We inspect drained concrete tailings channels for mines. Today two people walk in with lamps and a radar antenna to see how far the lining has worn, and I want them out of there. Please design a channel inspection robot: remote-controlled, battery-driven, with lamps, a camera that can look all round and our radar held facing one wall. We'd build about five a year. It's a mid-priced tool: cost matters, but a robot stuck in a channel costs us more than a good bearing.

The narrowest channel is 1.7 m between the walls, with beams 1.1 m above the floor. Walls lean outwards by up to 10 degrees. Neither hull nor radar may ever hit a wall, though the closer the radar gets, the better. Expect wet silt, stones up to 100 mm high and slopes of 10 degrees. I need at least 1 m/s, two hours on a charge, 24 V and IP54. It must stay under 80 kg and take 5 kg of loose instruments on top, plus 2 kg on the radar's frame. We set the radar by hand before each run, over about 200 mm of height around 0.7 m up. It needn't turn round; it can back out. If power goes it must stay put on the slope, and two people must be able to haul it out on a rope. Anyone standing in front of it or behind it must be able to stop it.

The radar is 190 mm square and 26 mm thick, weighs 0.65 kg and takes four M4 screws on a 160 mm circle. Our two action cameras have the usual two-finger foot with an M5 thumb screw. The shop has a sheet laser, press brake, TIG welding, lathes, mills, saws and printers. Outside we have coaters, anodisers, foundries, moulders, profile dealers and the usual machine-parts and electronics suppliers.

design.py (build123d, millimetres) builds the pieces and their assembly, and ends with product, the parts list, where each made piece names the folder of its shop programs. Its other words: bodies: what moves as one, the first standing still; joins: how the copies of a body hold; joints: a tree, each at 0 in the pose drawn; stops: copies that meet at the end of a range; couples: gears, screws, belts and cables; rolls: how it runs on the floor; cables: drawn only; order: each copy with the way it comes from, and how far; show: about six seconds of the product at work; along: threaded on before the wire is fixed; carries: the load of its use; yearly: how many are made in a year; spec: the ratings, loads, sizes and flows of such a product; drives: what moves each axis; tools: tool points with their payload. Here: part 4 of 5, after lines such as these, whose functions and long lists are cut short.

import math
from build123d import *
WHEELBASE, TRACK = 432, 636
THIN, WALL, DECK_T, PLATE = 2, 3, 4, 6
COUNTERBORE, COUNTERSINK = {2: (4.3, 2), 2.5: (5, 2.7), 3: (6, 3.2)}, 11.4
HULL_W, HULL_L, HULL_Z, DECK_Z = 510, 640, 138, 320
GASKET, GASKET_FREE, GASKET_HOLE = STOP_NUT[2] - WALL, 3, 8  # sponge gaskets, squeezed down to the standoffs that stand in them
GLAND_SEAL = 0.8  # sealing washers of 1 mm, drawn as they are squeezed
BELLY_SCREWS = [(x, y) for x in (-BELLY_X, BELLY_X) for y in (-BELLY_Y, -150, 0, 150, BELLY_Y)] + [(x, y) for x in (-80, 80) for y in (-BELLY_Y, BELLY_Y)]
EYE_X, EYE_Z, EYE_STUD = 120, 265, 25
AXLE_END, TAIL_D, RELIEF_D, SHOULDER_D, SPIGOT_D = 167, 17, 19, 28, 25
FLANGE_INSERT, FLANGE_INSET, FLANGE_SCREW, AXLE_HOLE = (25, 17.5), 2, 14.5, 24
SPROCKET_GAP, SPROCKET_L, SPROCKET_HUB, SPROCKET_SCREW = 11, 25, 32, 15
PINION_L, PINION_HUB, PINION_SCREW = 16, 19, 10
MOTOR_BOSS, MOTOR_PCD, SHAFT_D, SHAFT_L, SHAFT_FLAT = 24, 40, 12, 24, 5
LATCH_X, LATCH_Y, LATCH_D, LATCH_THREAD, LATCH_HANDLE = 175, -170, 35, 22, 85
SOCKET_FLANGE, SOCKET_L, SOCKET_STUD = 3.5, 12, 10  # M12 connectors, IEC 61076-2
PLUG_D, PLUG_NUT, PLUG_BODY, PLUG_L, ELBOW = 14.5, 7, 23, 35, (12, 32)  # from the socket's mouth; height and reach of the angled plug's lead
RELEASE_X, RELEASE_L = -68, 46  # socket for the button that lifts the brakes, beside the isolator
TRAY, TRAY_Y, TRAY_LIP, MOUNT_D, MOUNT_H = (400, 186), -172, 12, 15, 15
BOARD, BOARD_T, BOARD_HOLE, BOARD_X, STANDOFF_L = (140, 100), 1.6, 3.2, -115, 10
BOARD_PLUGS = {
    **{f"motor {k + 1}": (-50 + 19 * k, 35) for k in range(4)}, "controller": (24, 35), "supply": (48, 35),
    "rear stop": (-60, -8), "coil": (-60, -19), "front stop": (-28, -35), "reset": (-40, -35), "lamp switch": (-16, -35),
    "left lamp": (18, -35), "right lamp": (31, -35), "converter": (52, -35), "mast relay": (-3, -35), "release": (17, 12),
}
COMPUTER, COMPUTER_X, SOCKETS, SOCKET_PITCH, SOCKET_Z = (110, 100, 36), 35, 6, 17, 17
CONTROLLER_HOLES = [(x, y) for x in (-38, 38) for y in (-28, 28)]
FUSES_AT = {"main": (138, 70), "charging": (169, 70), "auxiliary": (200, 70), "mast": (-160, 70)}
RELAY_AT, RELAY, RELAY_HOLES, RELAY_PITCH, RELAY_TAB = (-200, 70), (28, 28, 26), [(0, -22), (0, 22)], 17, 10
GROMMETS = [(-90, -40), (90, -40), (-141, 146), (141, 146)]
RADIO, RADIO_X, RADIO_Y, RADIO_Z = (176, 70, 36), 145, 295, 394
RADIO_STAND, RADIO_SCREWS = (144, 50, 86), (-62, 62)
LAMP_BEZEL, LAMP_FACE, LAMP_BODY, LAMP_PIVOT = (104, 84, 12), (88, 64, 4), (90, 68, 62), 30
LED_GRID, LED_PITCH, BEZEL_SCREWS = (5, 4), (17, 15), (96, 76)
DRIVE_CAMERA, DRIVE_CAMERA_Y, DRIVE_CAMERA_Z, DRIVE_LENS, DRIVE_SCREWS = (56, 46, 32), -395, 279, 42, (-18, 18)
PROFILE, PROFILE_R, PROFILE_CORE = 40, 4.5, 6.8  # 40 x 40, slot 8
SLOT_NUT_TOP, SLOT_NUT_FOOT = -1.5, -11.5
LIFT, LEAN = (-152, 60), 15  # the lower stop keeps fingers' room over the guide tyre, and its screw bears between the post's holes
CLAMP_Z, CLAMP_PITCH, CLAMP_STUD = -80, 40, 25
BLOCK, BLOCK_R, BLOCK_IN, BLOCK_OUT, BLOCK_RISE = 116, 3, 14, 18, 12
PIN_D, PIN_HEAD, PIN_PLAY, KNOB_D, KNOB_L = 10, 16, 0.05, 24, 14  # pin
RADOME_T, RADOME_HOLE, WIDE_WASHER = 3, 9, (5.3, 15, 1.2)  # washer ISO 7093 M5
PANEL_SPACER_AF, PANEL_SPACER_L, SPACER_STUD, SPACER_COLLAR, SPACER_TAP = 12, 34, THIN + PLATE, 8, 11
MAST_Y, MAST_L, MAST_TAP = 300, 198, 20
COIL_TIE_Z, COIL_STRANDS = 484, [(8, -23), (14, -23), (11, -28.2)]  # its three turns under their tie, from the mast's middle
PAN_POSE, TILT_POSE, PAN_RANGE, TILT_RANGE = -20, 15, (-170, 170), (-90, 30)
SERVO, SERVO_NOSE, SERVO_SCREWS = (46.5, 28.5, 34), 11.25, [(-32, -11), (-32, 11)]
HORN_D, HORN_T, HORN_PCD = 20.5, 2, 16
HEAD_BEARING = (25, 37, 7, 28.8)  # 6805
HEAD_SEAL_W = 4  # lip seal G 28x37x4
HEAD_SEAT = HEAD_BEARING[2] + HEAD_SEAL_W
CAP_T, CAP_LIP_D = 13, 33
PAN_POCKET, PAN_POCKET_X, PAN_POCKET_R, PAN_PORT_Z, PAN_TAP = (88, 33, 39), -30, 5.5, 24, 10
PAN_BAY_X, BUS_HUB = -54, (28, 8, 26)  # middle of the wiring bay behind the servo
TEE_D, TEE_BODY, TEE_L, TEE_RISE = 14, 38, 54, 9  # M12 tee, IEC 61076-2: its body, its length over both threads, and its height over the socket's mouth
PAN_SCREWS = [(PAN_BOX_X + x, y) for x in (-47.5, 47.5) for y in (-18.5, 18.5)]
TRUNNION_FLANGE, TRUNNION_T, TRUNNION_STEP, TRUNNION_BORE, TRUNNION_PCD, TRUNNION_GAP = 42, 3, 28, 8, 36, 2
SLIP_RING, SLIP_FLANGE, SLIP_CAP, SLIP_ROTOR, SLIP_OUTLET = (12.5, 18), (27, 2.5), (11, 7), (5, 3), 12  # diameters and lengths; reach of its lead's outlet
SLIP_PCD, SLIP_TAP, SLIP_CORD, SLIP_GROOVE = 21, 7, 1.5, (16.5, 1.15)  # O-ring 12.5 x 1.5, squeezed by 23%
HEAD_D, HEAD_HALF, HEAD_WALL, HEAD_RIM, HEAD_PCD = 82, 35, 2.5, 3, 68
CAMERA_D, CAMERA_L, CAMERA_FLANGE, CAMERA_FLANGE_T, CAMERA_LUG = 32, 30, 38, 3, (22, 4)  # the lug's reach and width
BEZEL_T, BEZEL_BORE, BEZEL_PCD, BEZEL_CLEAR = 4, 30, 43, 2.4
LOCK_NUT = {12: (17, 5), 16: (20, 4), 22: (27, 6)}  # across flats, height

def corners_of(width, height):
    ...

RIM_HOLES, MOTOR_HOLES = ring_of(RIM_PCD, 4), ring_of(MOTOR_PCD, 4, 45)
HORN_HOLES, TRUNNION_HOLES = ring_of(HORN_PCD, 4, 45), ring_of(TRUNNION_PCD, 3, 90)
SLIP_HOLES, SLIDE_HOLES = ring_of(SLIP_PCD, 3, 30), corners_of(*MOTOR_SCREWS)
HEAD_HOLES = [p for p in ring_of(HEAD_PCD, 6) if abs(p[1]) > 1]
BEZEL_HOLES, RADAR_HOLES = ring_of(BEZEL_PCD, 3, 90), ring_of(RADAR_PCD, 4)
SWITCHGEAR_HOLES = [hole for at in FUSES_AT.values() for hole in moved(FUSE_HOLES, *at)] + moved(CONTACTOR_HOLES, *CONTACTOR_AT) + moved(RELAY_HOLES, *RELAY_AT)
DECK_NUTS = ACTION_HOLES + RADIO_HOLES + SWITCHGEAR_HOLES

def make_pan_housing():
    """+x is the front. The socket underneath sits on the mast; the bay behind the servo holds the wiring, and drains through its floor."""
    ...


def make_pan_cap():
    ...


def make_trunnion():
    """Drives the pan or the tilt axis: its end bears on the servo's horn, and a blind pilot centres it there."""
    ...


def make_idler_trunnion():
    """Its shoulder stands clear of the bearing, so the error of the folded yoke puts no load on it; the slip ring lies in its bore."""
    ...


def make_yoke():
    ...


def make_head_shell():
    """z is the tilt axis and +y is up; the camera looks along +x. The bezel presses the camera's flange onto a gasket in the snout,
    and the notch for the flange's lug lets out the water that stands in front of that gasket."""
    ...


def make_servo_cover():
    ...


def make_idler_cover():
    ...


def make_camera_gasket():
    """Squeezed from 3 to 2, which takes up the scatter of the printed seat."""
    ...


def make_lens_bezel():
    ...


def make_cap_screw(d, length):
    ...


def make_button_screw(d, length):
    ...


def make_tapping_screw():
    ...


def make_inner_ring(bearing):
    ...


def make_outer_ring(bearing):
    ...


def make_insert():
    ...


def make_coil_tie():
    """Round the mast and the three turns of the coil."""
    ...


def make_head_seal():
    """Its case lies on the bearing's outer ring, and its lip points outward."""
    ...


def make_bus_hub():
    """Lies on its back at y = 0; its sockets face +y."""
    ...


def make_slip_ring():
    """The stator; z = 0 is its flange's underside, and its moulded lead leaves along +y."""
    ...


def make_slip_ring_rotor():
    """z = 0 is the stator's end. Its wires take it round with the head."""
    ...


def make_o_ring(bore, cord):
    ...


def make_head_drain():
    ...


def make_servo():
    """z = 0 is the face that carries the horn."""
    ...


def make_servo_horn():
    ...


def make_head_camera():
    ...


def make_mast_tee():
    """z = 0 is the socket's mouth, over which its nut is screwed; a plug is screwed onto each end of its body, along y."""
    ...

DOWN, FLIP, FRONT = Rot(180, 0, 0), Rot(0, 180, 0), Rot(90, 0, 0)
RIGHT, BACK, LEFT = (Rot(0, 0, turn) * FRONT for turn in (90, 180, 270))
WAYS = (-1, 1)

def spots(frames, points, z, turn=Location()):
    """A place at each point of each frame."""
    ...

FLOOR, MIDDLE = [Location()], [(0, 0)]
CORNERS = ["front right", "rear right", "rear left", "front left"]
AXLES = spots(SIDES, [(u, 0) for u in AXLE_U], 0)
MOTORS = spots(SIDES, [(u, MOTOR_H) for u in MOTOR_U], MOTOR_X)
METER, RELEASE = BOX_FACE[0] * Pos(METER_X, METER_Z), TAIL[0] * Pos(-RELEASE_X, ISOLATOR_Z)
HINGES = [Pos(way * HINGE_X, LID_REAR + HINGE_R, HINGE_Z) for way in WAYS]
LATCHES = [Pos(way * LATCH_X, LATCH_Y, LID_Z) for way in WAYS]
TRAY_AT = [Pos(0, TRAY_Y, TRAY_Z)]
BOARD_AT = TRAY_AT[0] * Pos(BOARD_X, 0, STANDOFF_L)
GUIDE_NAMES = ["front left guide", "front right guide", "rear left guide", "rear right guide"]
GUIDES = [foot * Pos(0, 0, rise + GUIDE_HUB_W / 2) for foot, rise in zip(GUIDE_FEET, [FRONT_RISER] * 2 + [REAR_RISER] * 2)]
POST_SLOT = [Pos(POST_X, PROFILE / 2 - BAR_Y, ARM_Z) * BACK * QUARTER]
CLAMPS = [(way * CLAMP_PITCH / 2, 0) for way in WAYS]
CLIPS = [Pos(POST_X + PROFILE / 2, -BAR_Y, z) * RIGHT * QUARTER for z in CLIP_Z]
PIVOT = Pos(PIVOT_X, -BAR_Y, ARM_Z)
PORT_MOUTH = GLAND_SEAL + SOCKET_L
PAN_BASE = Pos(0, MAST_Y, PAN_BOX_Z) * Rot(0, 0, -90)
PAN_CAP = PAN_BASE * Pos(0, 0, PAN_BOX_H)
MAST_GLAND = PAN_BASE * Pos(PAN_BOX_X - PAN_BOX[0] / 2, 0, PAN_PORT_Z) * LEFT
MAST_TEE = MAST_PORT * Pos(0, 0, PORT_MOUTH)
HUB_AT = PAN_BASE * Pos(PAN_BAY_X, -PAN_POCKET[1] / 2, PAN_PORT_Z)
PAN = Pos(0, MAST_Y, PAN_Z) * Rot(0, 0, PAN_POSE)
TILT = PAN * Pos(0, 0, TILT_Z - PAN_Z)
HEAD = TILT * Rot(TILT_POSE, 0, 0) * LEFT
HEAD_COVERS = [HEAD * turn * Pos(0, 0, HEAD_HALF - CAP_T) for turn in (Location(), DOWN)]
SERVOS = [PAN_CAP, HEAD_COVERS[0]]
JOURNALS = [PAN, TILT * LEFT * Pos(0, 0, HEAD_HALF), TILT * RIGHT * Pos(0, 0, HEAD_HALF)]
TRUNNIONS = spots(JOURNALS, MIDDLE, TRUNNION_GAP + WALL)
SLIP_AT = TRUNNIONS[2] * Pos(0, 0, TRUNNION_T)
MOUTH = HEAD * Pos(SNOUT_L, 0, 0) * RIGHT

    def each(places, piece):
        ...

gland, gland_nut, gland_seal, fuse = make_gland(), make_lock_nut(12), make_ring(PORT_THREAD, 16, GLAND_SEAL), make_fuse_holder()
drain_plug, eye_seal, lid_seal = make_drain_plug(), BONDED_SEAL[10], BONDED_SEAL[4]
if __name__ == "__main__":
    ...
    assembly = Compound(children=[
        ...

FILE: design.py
        Pos(0, MAST_Y, COIL_TIE_Z) * make_coil_tie(),  # Coil tie-1
        PAN_BASE * make_pan_housing(),  # Pan housing-1
        PAN_CAP * Pos(0, 0, -PAN_POCKET[2]) * make_button_screw(8, 20),  # Mast screw-1
        MAST_TEE * make_mast_tee(),  # Mast tee-1
        MAST_GLAND * Pos(0, 0, GLAND_SEAL) * gland,  # Mast gland-1
        HUB_AT * make_bus_hub(),  # Bus hub-1
        PAN_BASE * Pos(PAN_BAY_X, 0) * DOWN * drain_plug,  # Drain plug-1
        PAN_CAP * make_pan_cap(),  # Pan cap-1
        *each(spots([PAN_CAP], PAN_SCREWS, CAP_T - COUNTERBORE[3][1]), make_cap_screw(3, 16)),  # Pan cap screw
        *each(SERVOS, make_servo()),  # Servo
        *each(spots(JOURNALS[:2], MIDDLE, -CAP_T), make_servo_horn()),  # Servo horn
        *each(spots(SERVOS, SERVO_SCREWS, CAP_T - COUNTERBORE[2.5][1]), make_cap_screw(2.5, 14)),  # Servo screw
        *each(spots(JOURNALS, MIDDLE, -HEAD_SEAT), make_inner_ring(HEAD_BEARING)),  # Head bearing inner
        *each(spots(JOURNALS, MIDDLE, -HEAD_SEAT), make_outer_ring(HEAD_BEARING)),  # Head bearing outer
        *each(spots(JOURNALS, MIDDLE, -HEAD_SEAL_W), make_head_seal()),  # Head seal
        *each(TRUNNIONS[:2], make_trunnion()),  # Trunnion
        TRUNNIONS[2] * make_idler_trunnion(),  # Idler trunnion-1
        *each(spots(TRUNNIONS, TRUNNION_HOLES, TRUNNION_T), make_button_screw(3, 6)),  # Trunnion screw
        *each(spots(TRUNNIONS[:2], HORN_HOLES, TRUNNION_T - COUNTERBORE[2][1]), make_cap_screw(2, 20)),  # Horn screw
        SLIP_AT * make_slip_ring(),  # Slip ring-1

        SLIP_AT * Pos(0, 0, -SLIP_RING[1]) * make_slip_ring_rotor(),  # Slip ring rotor-1
        SLIP_AT * Pos(0, 0, -SLIP_GROOVE[1] / 2) * make_o_ring(SLIP_RING[0], SLIP_CORD),  # Slip ring seal-1
        *each(spots([SLIP_AT], SLIP_HOLES, SLIP_FLANGE[1]), make_cap_screw(2.5, 8)),  # Slip ring screw
        PAN * Pos(0, 0, TRUNNION_GAP) * make_yoke(),  # Yoke-1
        HEAD * make_head_shell(),  # Head shell-1
        *each(spots(HEAD_COVERS, HEAD_HOLES, 0), make_insert()),  # Head insert
        HEAD_COVERS[0] * make_servo_cover(),  # Servo cover-1
        HEAD_COVERS[1] * make_idler_cover(),  # Idler cover-1
        *each(spots(HEAD_COVERS, HEAD_HOLES, CAP_T - COUNTERBORE[3][1]), make_cap_screw(3, 14)),  # Head screw
        HEAD * FRONT * Pos(0, 0, HEAD_D / 2) * make_head_drain(),  # Head drain-1
        MOUTH * Pos(0, 0, -CAMERA_FLANGE_T - GASKET) * make_camera_gasket(),  # Camera gasket-1
        MOUTH * make_head_camera(),  # Head camera-1
        MOUTH * make_lens_bezel(),  # Lens bezel-1
        *each(spots([MOUTH], BEZEL_HOLES, BEZEL_T), make_tapping_screw()),  # Bezel screw
    ])


# ================================================================ the product's lists
def copies(piece, last, first=1):
    return [f"{piece}-{n}" for n in range(first, last + 1)]


def share(k, *pieces):
    """The copies that the k-th of several like groups takes; ("Name", n) where it takes n of a piece."""
    counted = [piece if isinstance(piece, tuple) else (piece, 1) for piece in pieces]
    return [copy for name, n in counted for copy in copies(name, k * n, (k - 1) * n + 1)]


def made(material, finish, *names):
    return {name: {"folder": name.lower().replace(" ", "_"), "material": material, "finish": finish} for name in names}


def stock(standard, *names, finish="stainless steel"):
    return {name: {"bought": standard, "finish": finish} for name in names}


def unit(bought, material, finish, grams, *threads):
    return {"bought": bought, "material": material, "finish": finish, "grams": grams, "threads": [t for row in threads for t in row]}


COARSE = {2: 0.4, 2.5: 0.45, 3: 0.5, 4: 0.7, 5: 0.8, 6: 1, 8: 1.25, 10: 1.5}


def thread(d, start, end, male=False, pitch=None):
    return [{"male": male, "d": d, "pitch": pitch or COARSE[d], "from": list(start), "to": list(end)}]


def tapped(d, points, top, bottom):
    return [thread(d, (x, y, top), (x, y, bottom))[0] for x, y in points]


def stud(d, length, pitch=None):
    return thread(d, (0, 0, 0), (0, 0, -length), True, pitch)


def lock_nut(d, pitch, material, finish, grams):
    return unit(f"panel lock nut M{d} x {pitch}", material, finish, grams, thread(d, (0, 0, 0), (0, 0, LOCK_NUT[d][1]), pitch=pitch))


def slot_nut(d):
    return unit(f"heavy T-slot nut M{d}, slot 8", "steel", "zinc steel", 17, tapped(d, MIDDLE, SLOT_NUT_TOP, SLOT_NUT_FOOT))


SHEET, BAR, EXTRUSION = "aluminium 5052-H32", "aluminium 6061-T6", "aluminium 6063-T6"
BLACK, SILVER = "#17181c paint", "aluminium"
WHEEL = "pneumatic wheel 3.00-8, knobbly tyre on a four-bolt alloy rim"
GEARMOTOR = "planetary gear motor 52 mm, 24 V 80 W, 26 : 1, 120 rpm, 5 N m, two ball bearings for 630 N at 12 mm, with spring-applied brake 0.25 N m, 24 V 5 W, and Hall encoder"
FLANGE_BEARING = "self-aligning flange ball bearing KFL003, bore 17"
CONTROLLER_UNIT = "motor controller, two channels, 24 V 2 x 32 A, regenerative"
FLOODLIGHT = "LED floodlight 24 V 20 W, 20 LEDs, IP67"
SERVO_UNIT = "servo actuator 12 V, 4.1 N m stall, 46 rpm, absolute encoder, RS-485"
LATCH, TORQUE_HINGE = "quarter-turn latch with lever handle and friction seal, IP65", "torque hinge 2.5 N m with 90 degree stop"
CASTOR, SCOOTER = "castor wheel 150 x 30, grey rubber on a spoked nylon centre", "scooter wheel 145 x 24, polyurethane on a disc centre"
SLIP_RING_UNIT = "capsule slip ring 12.5 mm, 12 ways of 2 A, for power, RS-485 and video, flanged, IP65 from the flange's side, moulded on its lead"
METER_UNIT = "panel voltmeter 8 to 32 V, 0.1 W, with its gasket, IP65"
STOP_UNIT = "emergency stop button, latching, 24 V 3 A, in a narrow housing 84 x 40 for 40 profile, moulded on its lead, IP65"
ACTION_1, ACTION_2 = "action camera in frame, 5 V 3 W, black", "action camera in frame, 5 V 3 W, grey"

PIECES = {
    **made(SHEET, "#3a3d44 paint", "Deck"),
    **made(SHEET, BLACK, "Side wall", "Inner wall", "Front wall", "Rear wall", "Bottom frame", "Belly plate", "Side cover", "Box", "Lamp stirrup", "Camera hanger", "Radio stand", "Panel pan"),
    **made(SHEET, "#2c3140 paint", "Lid"),
    **made(SHEET, SILVER, "Motor plate", "Battery well", "Battery strap", "Electronics tray", "Yoke", "Lid stiffener", "Lean stay"),
    **made("foam", "black rubber", "Belly gasket", "Cover gasket", "Battery pad", "Camera gasket"),
    **made("structural steel S355", "zinc steel", "Axle", "Hub flange"),
    **made("stainless steel 303", "stainless steel", "Guide spacer", "Hinge pin", "Panel spacer"),
    **made(BAR, SILVER, "Outer carrier", "Front riser", "Rear riser", "Carriage plate", "Hinge knob", "Spider plate", "Strut", "Strut pad"),
    **made(BAR, SILVER, "Pan housing", "Pan cap", "Trunnion", "Idler trunnion", "Servo cover", "Idler cover"),
    **made(BAR, "#17181c anodised aluminium", "Hinge block", "Lens bezel"),
    **made(EXTRUSION, SILVER, "Crossbar", "Post", "Arm", "Mast"),
    **made("ABS", "black plastic", "Radome"),
    **made("ASA", "black plastic", "Action mount"),
    **made("ASA", "#c4c4c6 plastic", "Head shell"),
    **made("FR4", "green", "Power board"),
    **stock("CLINCH M4", "Deck nut", "Box nut", "Isolator nut", "Lid nut", "Stiffener nut", "Tray nut", "Hanger nut", "Meter nut"),
    **stock("CLINCH M5", "Battery nut", "Outer carrier nut", "Drain nut"),
    **stock("CLINCH M6", "Mast nut", "Flange bearing nut"),
    **stock("STANDOFF M4x5", "Belly nut", "Cover nut"),
    **stock("STANDOFF M3x10", "Standoff"),
    **stock("INSERT M3x4", "Head insert", finish="brass"),
    **stock("ISO7380 M3x6", "Board screw", "Floodlight screw", "Trunnion screw"),
    **stock("ISO7380 M4x6", "Belly screw", "Cover screw", "Tray screw"),
    **stock("ISO7380 M4x8", "Moving leaf screw", "Meter screw", "Mount screw", "Radar screw"),
    **stock("ISO7380 M4x10", "Stiffener screw", "Unit screw", "Controller screw", "Isolator screw", "Stand screw", "Radio screw", "Hanger screw", "Driving camera screw", "Action mount screw"),
    **stock("ISO7380 M4x12", "Fixed leaf screw", "Switchgear screw"),
    **stock("ISO7380 M4x16", "Bullet camera screw"),
    **stock("ISO7380 M5x8", "Cam screw"),
    **stock("ISO7380 M5x10", "Panel screw"),
    **stock("ISO7380 M5x12", "Stay screw", "Battery screw"),
    **stock("ISO7380 M5x16", "Spider screw", "Stop screw"),
    **stock("ISO7380 M5x20", "Glide screw"),
    **stock("ISO7380 M6x12", "Stirrup screw"),
    **stock("ISO7380 M6x16", "Gusset screw"),
    **stock("ISO7380 M8x16", "Bar screw"),
    **stock("ISO7380 M8x20", "Mast screw"),
    **stock("ISO7380 M8x50", "Arm bolt", finish="black zinc steel"),
    **stock("ISO4762 M2x20", "Horn screw"),
    **stock("ISO4762 M2.5x8", "Slip ring screw"),
    **stock("ISO4762 M2.5x14", "Servo screw"),
    **stock("ISO4762 M3x14", "Head screw"),
    **stock("ISO4762 M3x16", "Pan cap screw"),
    **stock("ISO4762 M5x10", "Slide screw"),
    **stock("ISO4762 M5x16", "Outer carrier screw"),
    **stock("ISO4762 M6x16", "Flange bearing screw"),
    **stock("ISO4762 M8x16", "Lean screw"),
    **stock("ISO4762 M8x90", "Front guide bolt", "Rear guide bolt", finish="black zinc steel"),
    **stock("ISO10642 M5x16", "Motor screw"),
    **stock("ISO4017 M8x30", "Lamp bolt"),
    **stock("ISO4017 M8x25", "Wheel bolt"),
    **stock("ISO4026 M4x4", "Motor set screw", "Insert set screw"),
    **stock("ISO4026 M5x5", "Sprocket set screw"),
    **stock("ISO4026 M8x10", "End stop screw"),
    **stock("TAPPING 2.2x9.5", "Bezel screw"),
    **stock("ISO4032 M5", "Thumb nut"),
    **stock("ISO4032 M8", "Guide nut"),
    **stock("ISO7040 M8", "Wheel nut", "Lamp nut"),
    **stock("ISO7040 M10", "Eye nut"),
    **stock("ISO7089 M5", "Slide washer"),
    **stock("ISO7089 M6", "Flange bearing washer"),
    **stock("ISO7089 M8", "Bar washer", "Guide washer", "Clamp washer", "Lean washer"),
    **stock("ISO7089 M10", "Eye washer"),
    **stock("BEARING 6004", "Axle bearing inner", "Axle bearing outer"),
    **stock("BEARING 608", "Guide bearing inner", "Guide bearing outer"),
    **stock("BEARING 6805", "Head bearing inner", "Head bearing outer"),
    **stock("ORING 12.5x1.5", "Slip ring seal", finish="black rubber"),
    "Panel washer": unit("wide washer ISO 7093 M5", "stainless steel", "stainless steel", 1.5),
    "Stiffener seal": unit("bonded sealing washer M4, 4.9 x 8.6 x 1, stainless ring with NBR lip", "stainless steel", "stainless steel", 0.2),
    "Eye seal": unit("bonded sealing washer M10, 10.7 x 18 x 1.5, stainless ring with NBR lip", "stainless steel", "stainless steel", 1.5),
    **{name: slot_nut(8) for name in ("Bar slot nut", "End stop")},
    "Clamp nut": unit("double T-slot nut M8, slot 8, 60 long", "steel", "zinc steel", 58, tapped(8, CLAMPS, SLOT_NUT_TOP, SLOT_NUT_FOOT)),
    "Gusset slot nut": slot_nut(6),
    "Stop slot nut": slot_nut(5),
    "Glide": unit("slot glide for slot 8, 30 long, with M5 thread", "acetal (POM)", "white plastic", 6, tapped(5, MIDDLE, 0, SLOT_NUT_FOOT)),
    "Lead clip": {**unit("snap-in cable clip for slot 8", "PA6", "black plastic", 1), "flexible": True},
    "Gusset": unit("die-cast corner bracket 50 x 50 for 40 profile", "aluminium", SILVER, 62),
    "Guide shim": unit("shim ring DIN 988 8 x 12 x 1.5", "stainless steel", "stainless steel", 1),
    "Recovery eye": unit("eye bolt DIN 580 M10, long shank 25", "stainless steel", "stainless steel", 105, stud(10, EYE_STUD)),
    "Clamp knob": unit("star knob DIN 6336, 32 with stud M8 x 25", "PA6-GF30", "black plastic", 25, stud(8, CLAMP_STUD)),
    "Thumb screw": unit("action camera thumb screw M5", "stainless steel", "black plastic", 9, stud(5, 21)),
    "Cable tie": {**unit("cable tie 4.8 x 200", "PA6", "black plastic", 1), "flexible": True},
    "Coil tie": {**unit("cable tie 4.8 x 250", "PA6", "black plastic", 1.5), "flexible": True},
    "Tyre": unit(WHEEL, "rubber NR", "black rubber", 1600),
    "Rim": unit(WHEEL, "aluminium", "#4a4c50 paint", 830),
    "Front guide centre": unit(CASTOR, "PA6", "black plastic", 80),
    "Front guide tyre": unit(CASTOR, "rubber", "#8b8c8a rubber", 270),
    "Rear guide centre": unit(SCOOTER, "PA6", "#dfe2ee plastic", 130),
    "Rear guide tyre": unit(SCOOTER, "TPU", "#4d505c rubber", 135),
    "Wear sleeve": unit("hardened stainless seal sleeve 22 x 26 x 16, plunge ground", "stainless steel 420", "stainless steel", 19),
    "Shaft seal": unit("radial shaft seal DIN 3760 26 x 37 x 7, stainless spring", "rubber NBR", "black rubber", 7),
    "V ring": unit("V-ring seal VA 25, for shafts of 24 to 27", "rubber NBR", "black rubber", 2),
    "Head seal": unit("lip seal G 28 x 37 x 4", "rubber NBR", "black rubber", 3),
    "Shaft circlip": {**unit("circlip DIN 471 20 x 1.2", "spring steel", "blackened steel", 1.3), "flexible": True},
    "Bore circlip": {**unit("circlip DIN 472 42 x 1.75", "spring steel", "blackened steel", 5.4), "flexible": True},
    "Flange bearing housing": unit(FLANGE_BEARING, "zinc", "zinc steel", 85),
    "Flange bearing insert": unit(FLANGE_BEARING, "bearing steel 100Cr6", "steel", 30, thread(4, (0, -FLANGE_INSERT[0] / 2, FLANGE_SCREW), (0, -TAIL_D / 2, FLANGE_SCREW))),
    "Key": unit("parallel key DIN 6885 A 5 x 5 x 20", "steel C45", "steel", 4),
    "Gearmotor": unit(GEARMOTOR, "steel", "black paint", 1850, tapped(5, MOTOR_HOLES, 0, -12)),
    "Motor shaft": unit(GEARMOTOR, "steel", "steel", 40),
    "Motor sprocket": unit("chain sprocket ANSI 35, 10 teeth, D-bore 12", "steel C45", "blackened steel", 35, thread(4, (0, -PINION_HUB / 2, PINION_SCREW), (0, -SHAFT_FLAT, PINION_SCREW))),
    "Axle sprocket": unit("chain sprocket ANSI 35, 18 teeth, bore 17 with keyway", "steel C45", "blackened steel", 155, thread(5, (0, -SPROCKET_HUB / 2, SPROCKET_SCREW), (0, -10.8, SPROCKET_SCREW))),
    **{name: unit(f"roller chain ANSI 35, {links} links with master link", "steel", "blackened steel", round(3.2 * links)) for name, links in (("Short chain", 34), ("Long chain", 48))},
    "Lid gasket": unit("self-adhesive hollow D seal 9 x 6, soft EPDM sponge, 1.9 m", "foam", "black rubber", 25),
    "Fixed leaf": unit(TORQUE_HINGE, "zinc", "black paint", 65),
    "Moving leaf": unit(TORQUE_HINGE, "zinc", "black paint", 32),
    "Latch body": unit(LATCH, "zinc", "chrome", 65, stud(LATCH_THREAD, 14, 1.5)),
    "Latch handle": unit(LATCH, "zinc", "black paint", 90, tapped(5, MIDDLE, -17, -8)),
    "Latch nut": lock_nut(22, 1.5, "steel", "zinc steel", 12),
    "Latch cam": unit("cranked cam 58 with a 5 mm lead-in ramp and 8 mm square hole", "steel", "zinc steel", 31),
    "Battery": unit("lithium iron phosphate battery 12.8 V 24 Ah, 181 x 77 x 167, fit for two in series, its protection allowing 30 A steady and 60 A for 5 s", "ABS", "#2a2b2e plastic", 2900),
    "Edge seal": unit("clip-on edge seal for 4 mm sheet, with a soft EPDM sponge bulb, 170 long", "foam", "black rubber", 8),
    "Rubber mount": unit("rubber mount 15 x 15, M4 female at both ends", "rubber NR", "black rubber", 7, tapped(4, MIDDLE, 0, 5), tapped(4, MIDDLE, MOUNT_H, MOUNT_H - 5)),
    "Computer": unit("fanless computer 12 V 15 W with recorder, inertial sensor, video input, USB, RS-485 and 24 V PoE ports", "aluminium", "#55585e paint", 560),
    "Converter": unit("DC-DC converter 24 V to 12 V, 10 A", "aluminium", SILVER, 270),
    "Motor controller": unit(CONTROLLER_UNIT, "aluminium", SILVER, 140, tapped(4, CONTROLLER_HOLES, 0, 6)),
    "Motor controller board": unit(CONTROLLER_UNIT, "FR4", "#1d5c34 plastic", 60),
    "Main fuse": unit("bolt-down fuse 60 A 32 V in its holder", "PA6-GF30", "#b3261e plastic", 55),
    **{f"{name} fuse": unit(f"bolt-down fuse {amps} A 32 V in its holder", "PA6-GF30", "#b3261e plastic", 55) for name, amps in (("Charging", 10), ("Auxiliary", 10), ("Mast", 5))},
    "Charging socket": unit("two-pole socket 16 mm with cap, 30 V 10 A, IP67", "PA6", "black plastic", 12, stud(16, 10, 1)),
    "Charging socket nut": lock_nut(16, 1, "brass", "nickel", 5),
    "Breather": unit("membrane vent M12 x 1.5 with O-ring, IP67", "PA6", "black plastic", 2, stud(12, 8, 1.5)),
    "Breather nut": lock_nut(12, 1.5, "PA6", "black plastic", 1),
    "Contactor": unit("contactor 100 A, coil 24 V 4 W, with bypass diode and 1 kohm pre-charge resistor", "PA6-GF30", "#d8d8d2 plastic", 310),
    "Mast relay": unit("relay with screw flange, coil 24 V 1.8 W, normally open contact 30 A", "PA6-GF30", "black plastic", 35),
    "Release socket": unit("six-pole panel socket 22 mm, 24 V 10 A, with panel seal and a closing plug that links two poles, IP67", "PA6", "black plastic", 60, stud(22, 12, 1.5)),
    "Battery meter": unit(METER_UNIT, "ABS", "#b9b9b4 plastic", 16),
    "Meter window": unit(METER_UNIT, "PC", "#141a48 plastic", 1),
    "Isolator": unit("battery isolator switch 48 V 100 A, with panel seal, IP67", "PA6-GF30", "#b3261e plastic", 110),
    "Stop housing": unit(STOP_UNIT, "PA6", "#e2b21c plastic", 70),
    "Stop button": unit(STOP_UNIT, "PA6", "#d01f1a plastic", 20),
    "Release socket nut": lock_nut(22, 1.5, "PA6", "black plastic", 2),
    "Push button": unit("reset button 16 mm, normally open, 24 V 2 A, IP65", "PA6", "#d8405a plastic", 14, stud(16, 10, 1)),
    "Push button nut": lock_nut(16, 1, "brass", "nickel", 5),
    "Lamp switch": unit("toggle switch 12 mm, 24 V 3 A, sealed", "brass", "nickel", 18, stud(12, 10, 0.75)),
    "Lamp switch nut": lock_nut(12, 0.75, "brass", "nickel", 5),
    **{name: unit("cable gland M12 x 1.5, IP68", "PA6", "black plastic", 4, stud(12, 8, 1.5)) for name in ("Gland", "Mast gland")},
    **{name: unit("flat sealing washer M12, 12 x 16 x 1", "rubber NBR", "black rubber", 0.1) for name in ("Gland seal", "Socket seal")},
    "Gland nut": lock_nut(12, 1.5, "PA6", "black plastic", 1),
    "Panel socket": unit("M12 panel connector, keyed, with its inner lead, IP67", "brass", "nickel", 14, stud(12, SOCKET_STUD, 1), thread(12, (0, 0, SOCKET_L), (0, 0, SOCKET_FLANGE), True, 1)),
    "Socket nut": lock_nut(12, 1, "brass", "nickel", 4),
    **{name: unit(f"M12 plug, {form}, moulded on its lead, IP67", "TPU", "black plastic", 12, thread(12, (0, 0, -PLUG_NUT), (0, 0, 0), pitch=1)) for name, form in (("Lead plug", "straight"), ("Angled plug", "angled"))},
    "Bus hub": unit("hub for 12 V, RS-485 and video, with three keyed sockets", "FR4", "#1d5c34 plastic", 6),
    **{name: unit("sintered drain and vent plug M5", "sintered bronze", "brass", 2, stud(5, 5)) for name in ("Drain plug", "Hull drain")},
    "Head drain": unit("sintered filter disc 6 x 1.5, as drain and vent", "sintered bronze", "brass", 0.2),
    "Slip ring": unit(SLIP_RING_UNIT, "PBT-GF30", "black plastic", 9),
    "Slip ring rotor": unit(SLIP_RING_UNIT, "PBT-GF30", "black plastic", 1),
    "Grommet": unit("grommet 26 x 22", "rubber EPDM", "black rubber", 3),
    "Radio": unit("radio for control and video, PoE 24 V 8 W, IP67", "ASA", "black plastic", 420,
                  *[thread(4, (x, RADIO[1] / 2, 0), (x, RADIO[1] / 2 - 8, 0)) for x in RADIO_SCREWS],
                  thread(6, (RADIO[0] / 2 - 10, 20, RADIO[2] / 2), (RADIO[0] / 2 - 10, 20, RADIO[2] / 2 - 5), pitch=0.75)),
    "Aerial": unit("whip aerial 2.4 GHz", "stainless steel", "#e6e6e6 plastic", 4, stud(6, 4, 0.75)),
    "Floodlight housing": unit(FLOODLIGHT, "aluminium", "black paint", 380, tapped(3, corners_of(*BEZEL_SCREWS), 0, -8),
                               *[thread(6, (way * LAMP_BODY[0] / 2, 0, -LAMP_PIVOT), (way * (LAMP_BODY[0] / 2 - 10), 0, -LAMP_PIVOT)) for way in WAYS]),
    "Floodlight LED": unit(FLOODLIGHT, "PC", "#ffffff plastic", 20),
    "Driving camera": unit("wide-angle USB camera 5 V 1.5 W, IP67", "aluminium", "#202126 paint", 130, tapped(4, [(x, 0) for x in DRIVE_SCREWS], 0, 8)),
    "Bullet camera": unit("bullet camera on a foot, 5 V 0.5 W, IP67", "aluminium", "black paint", 25),
    "Left action camera": unit(ACTION_1, "PC", "#45444a plastic", 138),
    "Left action lens": unit(ACTION_1, "glass", "#25262b plastic", 2),
    "Right action camera": unit(ACTION_2, "PC", "#74777b plastic", 138),
    "Right action lens": unit(ACTION_2, "glass", "#0c0d10 plastic", 2),
    "Radar": unit("concrete radar antenna 1.6 GHz, PoE 24 V 6 W, IP67", "ABS", "#c9c6ba plastic", 650, tapped(4, RADAR_HOLES, 0, -8)),
    "Servo": unit(SERVO_UNIT, "aluminium", "black paint", 77, tapped(2.5, SERVO_SCREWS, 0, -5)),
    "Servo horn": unit(SERVO_UNIT, "aluminium", SILVER, 5, tapped(2, HORN_HOLES, HORN_T, HORN_T - 4)),
    "Head camera": unit("inspection camera with ring light, 12 V 3 W, IP67", "aluminium", "#5b5e66 paint", 55),
    "Mast tee": unit("M12 tee connector, hybrid, for 6 A and signals, with a coupling nut and two threaded ends, IP67", "TPU", "#f0621a plastic", 28, thread(12, (0, 0, -PLUG_NUT), (0, 0, 0), pitch=1),
                     *[thread(12, (0, way * TEE_L / 2, TEE_RISE), (0, way * TEE_BODY / 2, TEE_RISE), True, 1) for way in WAYS]),
}
PIECES["Hinge pin"]["threads"] = thread(8, (0, 0, (BLOCK + PROFILE) / 2 + KNOB_L), (0, 0, (BLOCK + PROFILE) / 2 - 2), True)
PIECES["Hinge knob"]["threads"] = tapped(8, MIDDLE, 0, KNOB_L)
PIECES["Panel spacer"]["threads"] = thread(5, (0, 0, PANEL_SPACER_L + SPACER_STUD), (0, 0, PANEL_SPACER_L + 1.5), True) + tapped(5, MIDDLE, -RADOME_T, SPACER_TAP - RADOME_T)
PIECES["Strut pad"]["threads"] = tapped(5, MIDDLE, 0, PLATE)

FOUR, TWO = range(1, 5), range(1, 3)
WHEEL_PIECES = ["Axle", "Hub flange", ("Wheel bolt", 4), ("Wheel nut", 4), "Rim", "Tyre", "Wear sleeve", "V ring", "Axle bearing inner", "Shaft circlip", "Key",
                "Axle sprocket", "Sprocket set screw", "Flange bearing insert", "Insert set screw"]
GUIDE_WHEELS = [share(k, f"{end} guide centre", f"{end} guide tyre") for end in ("Front", "Rear") for k in TWO]
LATCH_NAMES = ["left latch", "right latch"]
BODIES = {
    "chassis": ["Deck-1"],
    **{f"{corner} wheel": share(k, *WHEEL_PIECES) for k, corner in enumerate(CORNERS, 1)},
    **{f"{corner} motor": share(k, "Motor shaft", "Motor sprocket", "Motor set screw") for k, corner in enumerate(CORNERS, 1)},
    **{name: GUIDE_WHEELS[k - 1] + share(k, ("Guide bearing outer", 2)) for k, name in enumerate(GUIDE_NAMES, 1)},
    "carriage": share(1, "Arm", "Carriage plate", ("Arm bolt", 2), ("Glide", 2), ("Glide screw", 2), "Clamp nut", ("Clamp washer", 2), ("Clamp knob", 2),
                      "Hinge pin", "Hinge knob", "Lean washer", "Lean screw"),
    "panel": share(1, "Hinge block", "Lean stay", ("Stay screw", 2), "Spider plate", ("Spider screw", 4), ("Strut", 4), ("Strut pad", 4), "Panel pan", "Radar", ("Radar screw", 4),
                   ("Panel spacer", 4), "Radome", ("Panel washer", 4), ("Panel screw", 4)) + share(9, "Socket seal", "Panel socket", "Socket nut") + ["Lead plug-7"],
    "yoke": share(1, "Yoke", ("Trunnion", 2), "Idler trunnion", ("Trunnion screw", 9), ("Horn screw", 8), ("Servo horn", 2), ("Head bearing inner", 3),
                  "Slip ring", "Slip ring seal", ("Slip ring screw", 3)),
    "head": share(1, "Head shell", ("Head insert", 8), ("Head screw", 8), "Servo cover", "Idler cover", "Head drain", "Camera gasket", "Head camera", "Lens bezel", ("Bezel screw", 3), "Slip ring rotor")
    + share(2, "Servo", ("Servo screw", 2)) + copies("Head bearing outer", 3, 2) + copies("Head seal", 3, 2),
    "lid": share(1, "Lid", ("Lid stiffener", 2), ("Stiffener nut", 8), ("Stiffener seal", 8), ("Stiffener screw", 8), ("Lid nut", 4), ("Moving leaf", 2), ("Moving leaf screw", 4),
                 ("Latch body", 2), ("Latch nut", 2)),
    **{name: share(k, "Latch handle", "Latch cam", "Cam screw") for k, name in enumerate(LATCH_NAMES, 1)},
}


def pairs(kind, ones, others):
    return [[a, b, kind] for a, b in zip(ones, others if isinstance(others, list) else [others] * len(ones))]


JOINS = [
    # TIG welds: chassis, box, hub flanges and the spider of the side frame
    *pairs("weld", share(1, ("Inner wall", 2), ("Side wall", 2), "Front wall", "Rear wall", "Box"), "Deck-1"),
    *pairs("weld", share(1, ("Inner wall", 2), ("Side wall", 2), "Front wall", "Rear wall"), "Bottom frame-1"),
    *[join for end in ("Front wall-1", "Rear wall-1") for join in pairs("weld", share(1, ("Inner wall", 2), ("Side wall", 2)), end)],
    *pairs("weld", copies("Hub flange", 4), copies("Axle", 4)),
    *pairs("weld", copies("Strut", 4), "Spider plate-1"),
    *pairs("weld", copies("Strut", 4), ["Strut pad-2", "Strut pad-4", "Strut pad-3", "Strut pad-1"]),
    # The clinch nuts and standoffs are pressed into the flat blanks, before these are folded and welded
    *pairs("press", share(1, ("Deck nut", len(DECK_NUTS)), ("Battery nut", 4), ("Mast nut", 2)), "Deck-1"),
    *pairs("press", copies("Belly nut", len(BELLY_SCREWS)), "Bottom frame-1"),
    *[join for k in TWO for join in pairs("press", share(k, ("Cover nut", 8), ("Outer carrier nut", 8)), f"Side wall-{k}")],
    *[join for k in TWO for join in pairs("press", share(k, ("Flange bearing nut", 4)), f"Inner wall-{k}")],
    *pairs("press", copies("Isolator nut", 2), "Rear wall-1"),
    *pairs("press", copies("Drain nut", 2), "Belly plate-1"),
    *pairs("press", share(1, ("Box nut", 4), ("Meter nut", 2)), "Box-1"),
    *[join for k in TWO for join in pairs("press", share(k, ("Stiffener nut", 4)), f"Lid stiffener-{k}")],
    *pairs("press", copies("Lid nut", 4), "Lid-1"),
    *pairs("press", share(1, ("Tray nut", 6), ("Standoff", 6)), "Electronics tray-1"),
    *pairs("press", copies("Hanger nut", 4), "Camera hanger-1"),
    *pairs("press", copies("Head insert", 8), "Head shell-1"),
    # The wear sleeves are pressed on over a smear of non-setting sealant, and are drawn off with a puller
    *[join for k in FOUR for join in pairs("press", share(k, "Axle bearing inner", "Wear sleeve"), f"Axle-{k}")],
    *pairs("press", copies("Shaft seal", 4), copies("Outer carrier", 4)),
    *pairs("press", copies("V ring", 4), copies("Wear sleeve", 4)),
    *pairs("snap", copies("Shaft circlip", 4), copies("Axle", 4)),
    *pairs("snap", copies("Bore circlip", 4), copies("Outer carrier", 4)),
    *[join for k in FOUR for join in pairs("press", share(k, ("Guide bearing outer", 2)), GUIDE_WHEELS[k - 1][0])],
    *[join for piece in ("Head bearing outer", "Head seal") for join in pairs("press", copies(piece, 3), ["Pan cap-1", "Servo cover-1", "Idler cover-1"])],
    # The tilt trunnions are only greased: with their screws undone they slide out, the head lifts off, and the pan horn's screws lie open.
    # The pan trunnion is set with a medium retaining compound, so its bearing takes the lift; it stays in the cap when its servo is taken out below
    ["Head bearing inner-1", "Trunnion-1", "glue"],
    *pairs("glue", ["Lid gasket-1", "Battery pad-1", "Bus hub-1", "Head drain-1"], ["Box-1", "Battery well-1", "Pan housing-1", "Head shell-1"]),
    *[[f"Outer carrier-{k}", f"Side wall-{(k + 1) // 2}", "glue"] for k in FOUR],
    *pairs("clamp", ["Left action camera-1", "Right action camera-1"], copies("Action mount", 2)),
    *pairs("clamp", copies("Edge seal", 2), "Deck-1"),
    # The floodlights' lens plates, the meter's window and the stop buttons come fixed in their housings
    *pairs("glue", copies("Floodlight LED", 2) + ["Meter window-1"] + copies("Stop button", 2), copies("Floodlight housing", 2) + ["Battery meter-1"] + copies("Stop housing", 2)),
    *pairs("snap", copies("Lead clip", len(CLIPS)), "Post-1"),
    ["Cable tie-1", "Crossbar-1", "tie"],
    ["Coil tie-1", "Mast-1", "tie"],
    # Screws without a nylon nut are set with a thread locker that hand tools undo; it also seals those whose nuts are clinched into the hull or the box itself.
    # The pan cap, the head's covers and the heads of the screws that pass them or a trunnion are bedded in non-setting sealant. Neither is listed
]

X, Y, Z = [1, 0, 0], [0, 1, 0], [0, 0, 1]


def hinge(name, on, moves, place, axis, **more):
    return {"name": name, "type": "hinge", "on": on, "moves": moves, "at": list(place.position), "axis": axis, **more}


JOINTS = [
    *[hinge(f"{corner} wheel", "chassis", f"{corner} wheel", axle * Pos(0, 0, TRACK / 2), X) for corner, axle in zip(CORNERS, AXLES)],
    *[hinge(f"{corner} motor", "chassis", f"{corner} motor", motor, X) for corner, motor in zip(CORNERS, MOTORS)],
    *[hinge(name, "chassis", name, guide, Z) for name, guide in zip(GUIDE_NAMES, GUIDES)],
    hinge("pan", "chassis", "yoke", PAN, Z, range=[end - PAN_POSE for end in PAN_RANGE]),
    hinge("tilt", "yoke", "head", TILT, list(PAN.x_axis.direction), range=[end - TILT_POSE for end in TILT_RANGE]),
    {"name": "panel height", "type": "slide", "on": "chassis", "moves": "carriage", "at": list(POST_SLOT[0].position), "axis": Z, "range": list(LIFT), "holds_by": ["Carriage plate-1", "Post-1"]},
    hinge("panel lean", "carriage", "panel", PIVOT, Y, range=[-LEAN, LEAN], holds_by=["Lean stay-1", "Carriage plate-1"]),
    hinge("lid", "chassis", "lid", HINGES[0], [-1, 0, 0], range=[0, 90], after={name: 90 for name in LATCH_NAMES}, holds_by=["Fixed leaf-1", "Moving leaf-1"]),
    *[hinge(name, "lid", name, latch, Z, range=[0, 90], holds_by=share(k, "Latch body", "Latch handle")) for k, (name, latch) in enumerate(zip(LATCH_NAMES, LATCHES), 1)],
]


def put(names, way, travel=40):
    return {"put": names if isinstance(names, list) else [names], "from": list(way), "travel": travel}


def lead(names, *path):
    return {"put": names if isinstance(names, list) else [names], "path": [list(move) for move in path]}


def group(name, first, *steps):
    return {"group": name, "steps": [{"put": first if isinstance(first, list) else [first]}, *steps]}


ABOVE, BELOW, AHEAD, BEHIND, EAST, WEST = Vector(0, 0, 1), Vector(0, 0, -1), Vector(0, -1, 0), Vector(0, 1, 0), Vector(1, 0, 0), Vector(-1, 0, 0)


def wall_steps(piece, nuts, face, way):
    """A pair of walls; each gets its clinch nuts on the press, from its outer (1) or inner (-1) face, and is then welded in."""
    return [step for k, out in zip(TWO, (EAST, WEST)) for step in (
        group(f"{piece.lower()} {k}", f"{piece}-{k}", put(share(k, *nuts), out * face)), put(f"@{piece.lower()} {k}", way or out))]


def drive_steps(k):
    """Axle cartridge, flange bearing and gearmotor of one corner. The cartridge is pressed together on the bench; all that is fitted in the hull slides."""
    out, end = (EAST if k < 3 else WEST), Vector(0, AXLES[k - 1].position.Y, 0).normalized()
    return [
        group(f"outer bearing {k}", f"Outer carrier-{k}", put(f"Shaft seal-{k}", -out), put(share(k, "Axle bearing inner", "Axle bearing outer"), -out), put(f"Bore circlip-{k}", -out)),
        group(f"axle {k}", f"Axle-{k}", put(f"Hub flange-{k}", out), put(share(k, ("Wheel bolt", 4)), -out), put(f"Wear sleeve-{k}", -out, 130), put(f"V ring-{k}", -out, 130),
              put(f"@outer bearing {k}", -out, 130), put(f"Shaft circlip-{k}", -out, 100), put(f"Key-{k}", BELOW), put(f"Axle sprocket-{k}", -out, 80), put(f"Sprocket set screw-{k}", BELOW)),
        put(f"@axle {k}", out, 120),
        put(share(k, ("Outer carrier screw", 4)), out, 100),
        lead(share(k, "Flange bearing housing", "Flange bearing insert"), -out * 25, end * 25, BELOW * 100),
        lead(share(k, ("Flange bearing washer", 2)), -out * 25, end * 25, BELOW * 100),
        lead(share(k, ("Flange bearing screw", 2)), -out * 35, end * 25, BELOW * 100),
        put(f"Insert set screw-{k}", BELOW, 60),
        lead(f"Motor plate-{k}", out * 10, BELOW * 110),
        *[lead(share(k, (piece, 4)), -out * 20, BELOW * 110) for piece in ("Slide washer", "Slide screw")],
        lead(share(k, "Gearmotor", "Motor shaft"), -out * 32, BELOW * 110),
        put(share(k, ("Motor screw", 4)), out, 80),
        put(f"Motor sprocket-{k}", out, 80),
        put(f"Motor set screw-{k}", BELOW, 70),
    ]


def chain_steps(k):
    out = (EAST, WEST)[k - 1]
    return [
        *[{"put": [f"{chain} chain-{k}"], "in_place": "threaded"} for chain in ("Short", "Long")],
        lead(f"Cover gasket-{k}", out * 12, BELOW * 130),
        lead(f"Side cover-{k}", out * 12, BELOW * 130),
        lead(share(k, ("Cover screw", 8)), out * 25, BELOW * 130),
    ]


def wheel_steps(k):
    out = EAST if k < 3 else WEST
    return [put(share(k, "Rim", "Tyre"), out, 90), put(share(k, ("Wheel nut", 4)), out, 50)]


def guide_steps(k):
    end, n = ("Front", k) if k < 3 else ("Rear", k - 2)
    low, high = ([f"Guide bearing inner-{i}", f"Guide bearing outer-{i}"] for i in (2 * k - 1, 2 * k))
    return [
        put(f"{end} riser-{n}", ABOVE),
        group(f"guide wheel {k}", GUIDE_WHEELS[k - 1], put(low, BELOW), put(f"Guide spacer-{k}", ABOVE), put(high, ABOVE)),
        put(f"@guide wheel {k}", ABOVE),
        put(f"Guide shim-{k}", ABOVE),
        put(f"{end} guide bolt-{n}", ABOVE, 110),
        put(f"Guide washer-{k}", BELOW),
        put(f"Guide nut-{k}", BELOW),
    ]


def nose_steps(k):
    side = ("Left", "Right")[k - 1]
    return [
        put(f"Lamp stirrup-{k}", BELOW, 200),
        put(f"Lamp bolt-{k}", BELOW, 220),
        put(f"Lamp nut-{k}", ABOVE, 100),
        put(share(k, "Floodlight housing", "Floodlight LED"), AHEAD, 80),
        put(share(k, ("Floodlight screw", 4)), AHEAD),
        lead(f"Stirrup screw-{2 * k - 1}", WEST * 20, AHEAD * 60),
        lead(f"Stirrup screw-{2 * k}", EAST * 20, AHEAD * 60),
        put(f"Action mount-{k}", ABOVE, 100),
        put(share(k, ("Action mount screw", 2)), ABOVE, 100),
        put([f"{side} action camera-1", f"{side} action lens-1"], ABOVE, 80),
        put(f"Thumb screw-{k}", EAST, 30),
        put(f"Thumb nut-{k}", WEST, 30),
    ]


def bearing(k):
    return share(k, "Head bearing inner", "Head bearing outer")


TILT_LEFT, SIGHT = (TILT * LEFT).z_axis.direction, MOUTH.z_axis.direction
ORDER = [
    {"put": ["Deck-1"]},
    put(share(1, ("Deck nut", len(DECK_NUTS)), ("Battery nut", 4), ("Mast nut", 2)), BELOW),
    *wall_steps("Inner wall", [("Flange bearing nut", 4)], 1, BELOW),
    group("rear wall", "Rear wall-1", put(copies("Isolator nut", 2), AHEAD)),
    put("Front wall-1", BELOW, 200), put("@rear wall", BELOW, 200),
    *wall_steps("Side wall", [("Outer carrier nut", 8), ("Cover nut", 8)], -1, None),
    group("bottom frame", "Bottom frame-1", put(copies("Belly nut", len(BELLY_SCREWS)), ABOVE)), put("@bottom frame", BELOW),
    group("box", "Box-1", lead(copies("Box nut", 4), AHEAD * 20, BELOW * 70), lead(copies("Meter nut", 2), BEHIND * 20, BELOW * 70)), put("@box", ABOVE),
    put(copies("Eye seal", 2), BEHIND, 150), put(copies("Recovery eye", 2), BEHIND, 150),
    lead(copies("Eye washer", 2), AHEAD * 50, BELOW * 160),
    lead(copies("Eye nut", 2), AHEAD * 50, BELOW * 160),
    put(copies("Gland seal", 2) + ["Socket seal-8"], AHEAD, 160), put(copies("Gland", 2) + ["Panel socket-8"], AHEAD, 160),
    lead(copies("Gland nut", 2) + ["Socket nut-8"], BEHIND * 50, BELOW * 180),
    {"put": copies("Grommet", len(GROMMETS)), "in_place": "opened"},  # pinched and sprung into their holes
    put("Socket seal-12", ABOVE, 130), put(["Panel socket-12", "Charging socket-1"], ABOVE, 130), put(["Socket nut-12", "Charging socket nut-1"], BELOW, 200),
    put("Isolator-1", BEHIND, 150), put(copies("Isolator screw", 2), BEHIND, 120),
    put("Release socket-1", BEHIND, 150), lead("Release socket nut-1", AHEAD * 60, BELOW * 160),
    group("controller", ["Motor controller-1", "Motor controller board-1"]),
    lead("@controller", BELOW * 20, BEHIND * 100, BELOW * 200),
    put(copies("Controller screw", 4), ABOVE, 110),
    put(copies("Rubber mount", 4), ABOVE, 110),
    put(copies("Mount screw", 4), BELOW, 200),
    *[step for k in FOUR for step in drive_steps(k)],
    *chain_steps(1), *chain_steps(2),
    group("belly plate", "Belly plate-1", put(copies("Drain nut", 2), BELOW), put(copies("Hull drain", 2), BELOW)),
    put("Belly gasket-1", BELOW), put("@belly plate", BELOW), put(copies("Belly screw", len(BELLY_SCREWS)), BELOW),
    put(copies("Socket seal", 3) + ["Socket seal-7", "Socket seal-11"], AHEAD, 160), put(copies("Panel socket", 3) + ["Panel socket-7", "Panel socket-11"], AHEAD, 160),
    lead(copies("Socket nut", 3) + ["Socket nut-7", "Socket nut-11"], BEHIND * 40, ABOVE * 80),
    put(copies("Socket seal", 6, 4), BEHIND, 240), put(copies("Panel socket", 6, 4), BEHIND, 240), lead(copies("Socket nut", 6, 4), AHEAD * 40, ABOVE * 80),
    put(share(1, "Push button", "Lamp switch"), AHEAD, 180), lead(share(1, "Push button nut", "Lamp switch nut"), BEHIND * 40, ABOVE * 80),
    put(["Battery meter-1", "Meter window-1"], AHEAD, 180), put(copies("Meter screw", 2), AHEAD, 180),
    put("Breather-1", BEHIND, 240), lead("Breather nut-1", AHEAD * 40, ABOVE * 80),
    put(share(1, "Main fuse", "Charging fuse", "Auxiliary fuse", "Mast fuse", "Contactor", "Mast relay"), ABOVE, 110), put(copies("Switchgear screw", len(SWITCHGEAR_HOLES)), ABOVE, 110),
    group("tray", "Electronics tray-1", put(share(1, ("Tray nut", 6), ("Standoff", 6)), BELOW), put(["Power board-1", "Computer-1", "Converter-1"], ABOVE),
          put(share(1, ("Board screw", 6), ("Unit screw", 6)), ABOVE, 60)),
    put("@tray", ABOVE, 100), put(copies("Tray screw", 4), ABOVE, 100),
    put("Battery well-1", ABOVE, 200), put("Battery pad-1", ABOVE, 200), lead("Edge seal-1", BEHIND * 20, ABOVE * 110), lead("Edge seal-2", AHEAD * 20, ABOVE * 110),
    put("Battery-1", ABOVE, 200), put("Battery-2", ABOVE, 200),
    put(copies("Battery strap", 2), ABOVE, 110), put(copies("Battery screw", 4), ABOVE, 110),
    put("Lid gasket-1", ABOVE),
    *[group(f"stiffener {k}", f"Lid stiffener-{k}", put(share(k, ("Stiffener nut", 4)), BELOW)) for k in TWO],
    group("lid", "Lid-1", lead(copies("Lid nut", 4), AHEAD * 20, BELOW * 40), *[put(f"@stiffener {k}", BELOW) for k in TWO],
          put(copies("Stiffener seal", 8), ABOVE), put(copies("Stiffener screw", 8), ABOVE),
          put(share(1, ("Latch body", 2), ("Latch handle", 2)), ABOVE), put(copies("Latch nut", 2), BELOW),
          put(copies("Latch cam", 2), BELOW), put(copies("Cam screw", 2), BELOW), put(share(1, ("Fixed leaf", 2), ("Moving leaf", 2)), BEHIND), put(copies("Moving leaf screw", 4), BEHIND)),
    put("@lid", ABOVE, 80), put(copies("Fixed leaf screw", 4), BEHIND, 240),
    # The driving camera comes with its plug on its lead, which passes up the hanger's open slot
    group("driving camera", "Camera hanger-1", put(copies("Hanger nut", 4), BELOW, 80), put("Driving camera-1", AHEAD, 80), put(copies("Driving camera screw", 2), BEHIND)),
    put("@driving camera", BELOW, 200), put(copies("Hanger screw", 2), ABOVE, 110), put("Bullet camera-1", ABOVE, 110), put(copies("Bullet camera screw", 2), ABOVE, 110),
    *nose_steps(1), *nose_steps(2),
    group("mast", "Mast-1", put(copies("Gusset slot nut", 4, 3), BELOW, 50), put("Gusset-3", EAST), put("Gusset-4", WEST), put("Gusset screw-3", EAST, 70), put("Gusset screw-4", WEST, 70)),
    put("@mast", ABOVE, 180), put(copies("Gusset screw", 8, 7), ABOVE, 220),
    put("Radio stand-1", ABOVE, 120), put(copies("Stand screw", 2), ABOVE, 120), put("Radio-1", ABOVE, 70), put(copies("Radio screw", 2), BEHIND, 100), put("Aerial-1", ABOVE),
    *[step for k in TWO for step in (
        group(f"crossbar {k}", f"Crossbar-{k}", put(f"Bar slot nut-{2 * k - 1}", WEST, 500), put(f"Bar slot nut-{2 * k}", EAST, 500),
              put(share(k, ("Stop slot nut", 2)), (EAST, WEST)[k - 1], 680)),
        put(f"@crossbar {k}", ABOVE, 400), put(share(k, ("Bar washer", 2)), BELOW, 200), put(share(k, ("Bar screw", 2)), BELOW, 200),
        put(share(k, "Stop housing", "Stop button"), ABOVE, 80), put(share(k, ("Stop screw", 2)), ABOVE, 80))],
    group("pan housing", "Pan housing-1", put("Socket seal-10", EAST), put("Panel socket-10", EAST), lead("Socket nut-10", WEST * 10, ABOVE * 50),
          put("Bus hub-1", ABOVE), put("Drain plug-1", BELOW), put("Gland seal-3", BEHIND), put("Mast gland-1", BEHIND)),
    put("@pan housing", ABOVE), put("Mast screw-1", ABOVE, 80),
    group("pan drive", "Pan cap-1", put(bearing(1), ABOVE), put("Head seal-1", ABOVE), put(["Servo-1", "Servo horn-1"], BELOW), put(copies("Servo screw", 2), ABOVE)),
    put("@pan drive", ABOVE, 60), put(copies("Pan cap screw", 4), ABOVE),
    put("Yoke-1", ABOVE), put("Trunnion-1", ABOVE, 110), put(share(1, ("Horn screw", 4), ("Trunnion screw", 3)), ABOVE, 110),
    group("tilt drive", "Servo cover-1", put(bearing(2), TILT_LEFT), put("Head seal-2", TILT_LEFT), put(["Servo-2", "Servo horn-2"], -TILT_LEFT), put(copies("Servo screw", 4, 3), TILT_LEFT)),
    group("head", "Head shell-1", put(copies("Head insert", 4), TILT_LEFT), put(copies("Head insert", 8, 5), -TILT_LEFT), put("Head drain-1", -HEAD.y_axis.direction),
          put("Camera gasket-1", SIGHT), put("Head camera-1", SIGHT, 50), put("Lens bezel-1", SIGHT),
          put(copies("Bezel screw", 3), SIGHT), put("@tilt drive", TILT_LEFT, 60), put(copies("Head screw", 4), TILT_LEFT), put("Idler cover-1", -TILT_LEFT),
          put(bearing(3), -TILT_LEFT), put("Head seal-3", -TILT_LEFT), put(copies("Head screw", 8, 5), -TILT_LEFT)),

    put("@head", ABOVE, 90),
    put("Trunnion-2", TILT_LEFT), put(share(2, ("Horn screw", 4), ("Trunnion screw", 3)), TILT_LEFT),
    put("Idler trunnion-1", -TILT_LEFT), put(share(3, ("Trunnion screw", 3)) + ["Slip ring seal-1"], -TILT_LEFT),
    # The head's pigtail is drawn out through the idler trunnion, plugged to the rotor's wires and pushed back
    put(["Slip ring-1", "Slip ring rotor-1"], -TILT_LEFT), put(copies("Slip ring screw", 3), -TILT_LEFT),
    put("Mast tee-1", EAST), put("Lead plug-8", BELOW), put("Lead plug-9", ABOVE),
    put("Gusset slot nut-5", WEST, 420), put("Gusset slot nut-6", WEST, 330),
    group("post", "Post-1", put(copies("Gusset slot nut", 2), BELOW, 50), put("Gusset-1", EAST), put("Gusset-2", WEST), put("Gusset screw-1", EAST, 70), put("Gusset screw-2", WEST, 70)),
    put("@post", ABOVE, 330), put(copies("Gusset screw", 6, 5), ABOVE, 500),
    put("End stop-1", ABOVE, 490), put("End stop screw-1", BEHIND),
    *[step for k in FOUR for step in guide_steps(k)],
    group("spider", "Spider plate-1", put(copies("Strut", 4), WEST), put(copies("Strut pad", 4), WEST)),
    group("panel", "Panel pan-1", put("Radar-1", WEST, 60), put(share(1, ("Radar screw", 4)) + ["Socket seal-9"], EAST), put("Panel socket-9", EAST), put("Socket nut-9", WEST, 60)),
    group("side frame", "Arm-1", put("Carriage plate-1", BEHIND), put(copies("Arm bolt", 2), AHEAD, 70), put("Hinge block-1", WEST, 50), put("Hinge pin-1", BEHIND, 150), put("Hinge knob-1", AHEAD),
          put("Lean stay-1", BEHIND, 50), put(copies("Stay screw", 2), EAST, 140), put("Lean washer-1", BEHIND), put("Lean screw-1", BEHIND),
          put(copies("Glide", 2) + ["Clamp nut-1"], AHEAD, 100), put(share(1, ("Glide screw", 2), ("Clamp washer", 2)), BEHIND), put(copies("Clamp knob", 2), BEHIND),
          put("@spider", WEST), put(copies("Spider screw", 4), WEST, 130), put("@panel", WEST), put(copies("Panel spacer", 4), WEST, 60),
          put("Radome-1", WEST), put(copies("Panel washer", 4), WEST), put(copies("Panel screw", 4), WEST)),
    put("@side frame", ABOVE, 280), put("End stop-2", ABOVE), put("End stop screw-2", BEHIND), put(copies("Lead clip", len(CLIPS)), EAST),
    lead(copies("Lead plug", 3) + ["Lead plug-10", "Angled plug-1"], AHEAD * 10, ABOVE * 120), lead(copies("Lead plug", 6, 4), BEHIND * 10, ABOVE * 120), put("Lead plug-11", ABOVE, 120),
    lead("Angled plug-2", AHEAD * 10, BELOW * 160), lead("Lead plug-7", EAST * 10, AHEAD * 160),
    *[step for k in FOUR for step in wheel_steps(k)],
    {"put": ["Cable tie-1", "Coil tie-1"], "in_place": "tied"},
]


def cable(d, colour, *route):
    """A lead through points on the chassis; a body's name in the route moves the points after it to that body."""
    body, bodies, points = "chassis", [], []
    for item in route:
        if isinstance(item, str):
            body = item
        else:
            bodies.append(body)
            points.append(Vector(item))
    ways = [(b - a).normalized() for a, b in zip(points, points[1:])]
    ways = [ways[0], *[(a + b).normalized() for a, b in zip(ways, ways[1:])], ways[-1]]
    return {"d": d, "finish": f"{colour} rubber", "through": [[b, list(p), list(w)] for b, p, w in zip(bodies, points, ways)]}


def along(place, *reach):
    """Points on the axis of a gland, socket or switch."""
    return [(place * Pos(0, 0, z)).position for z in reach]


def plug(name, pin=0):
    """Down into a plug on the power board."""
    return along(BOARD_AT * Pos(*BOARD_PLUGS[name]) * Pos(2 * pin, 0), 22, 14, BOARD_T)


def inside(socket):
    """Out of the inner end of a panel socket."""
    return along(socket, GLAND_SEAL - 8, -13)


def outside(socket, reach=8):
    """From a panel socket's contacts out through its plug."""
    tip = PORT_MOUTH + PLUG_L
    return along(socket, PORT_MOUTH, tip, tip + reach)


def fuse_stud(name, end):
    """Down onto the front (-1) or rear (1) stud of a fuse."""
    return along(Pos(*FUSES_AT[name], DECK_Z) * Pos(0, 16 * end), 32, 25)


def relay_tab(x, y):
    """Down onto a terminal of the mast relay: the coil's at the front (y = -1), the contact's at the rear."""
    return along(Pos(*RELAY_AT, DECK_Z + RELAY[2]) * Pos(x * RELAY_PITCH / 2, y * RELAY_PITCH / 2), RELAY_TAB + 8, RELAY_TAB)


def release_pole(x, y):
    """Onto a contact of the brakes' release socket."""
    return along(RELEASE * Pos(x, y), -RELEASE_L - 14, -RELEASE_L)


def within(frame, *points):
    return [(frame * Pos(*point)).position for point in points]


def port(end, n):
    """Into a socket at the computer's front (-1) or rear (1) end."""
    return along(TRAY_AT[0] * Pos(COMPUTER_X + SOCKET_PITCH * (n - (SOCKETS - 1) / 2), end * COMPUTER[1] / 2, THIN + SOCKET_Z) * (BACK if end > 0 else FRONT), 26, 12, -2)


def rising(grommet, dx, dy):
    """Up through the deck."""
    return along(Pos(GROMMETS[grommet][0] + dx, GROMMETS[grommet][1] + dy, DECK_Z), -24, -8, 4, 18)
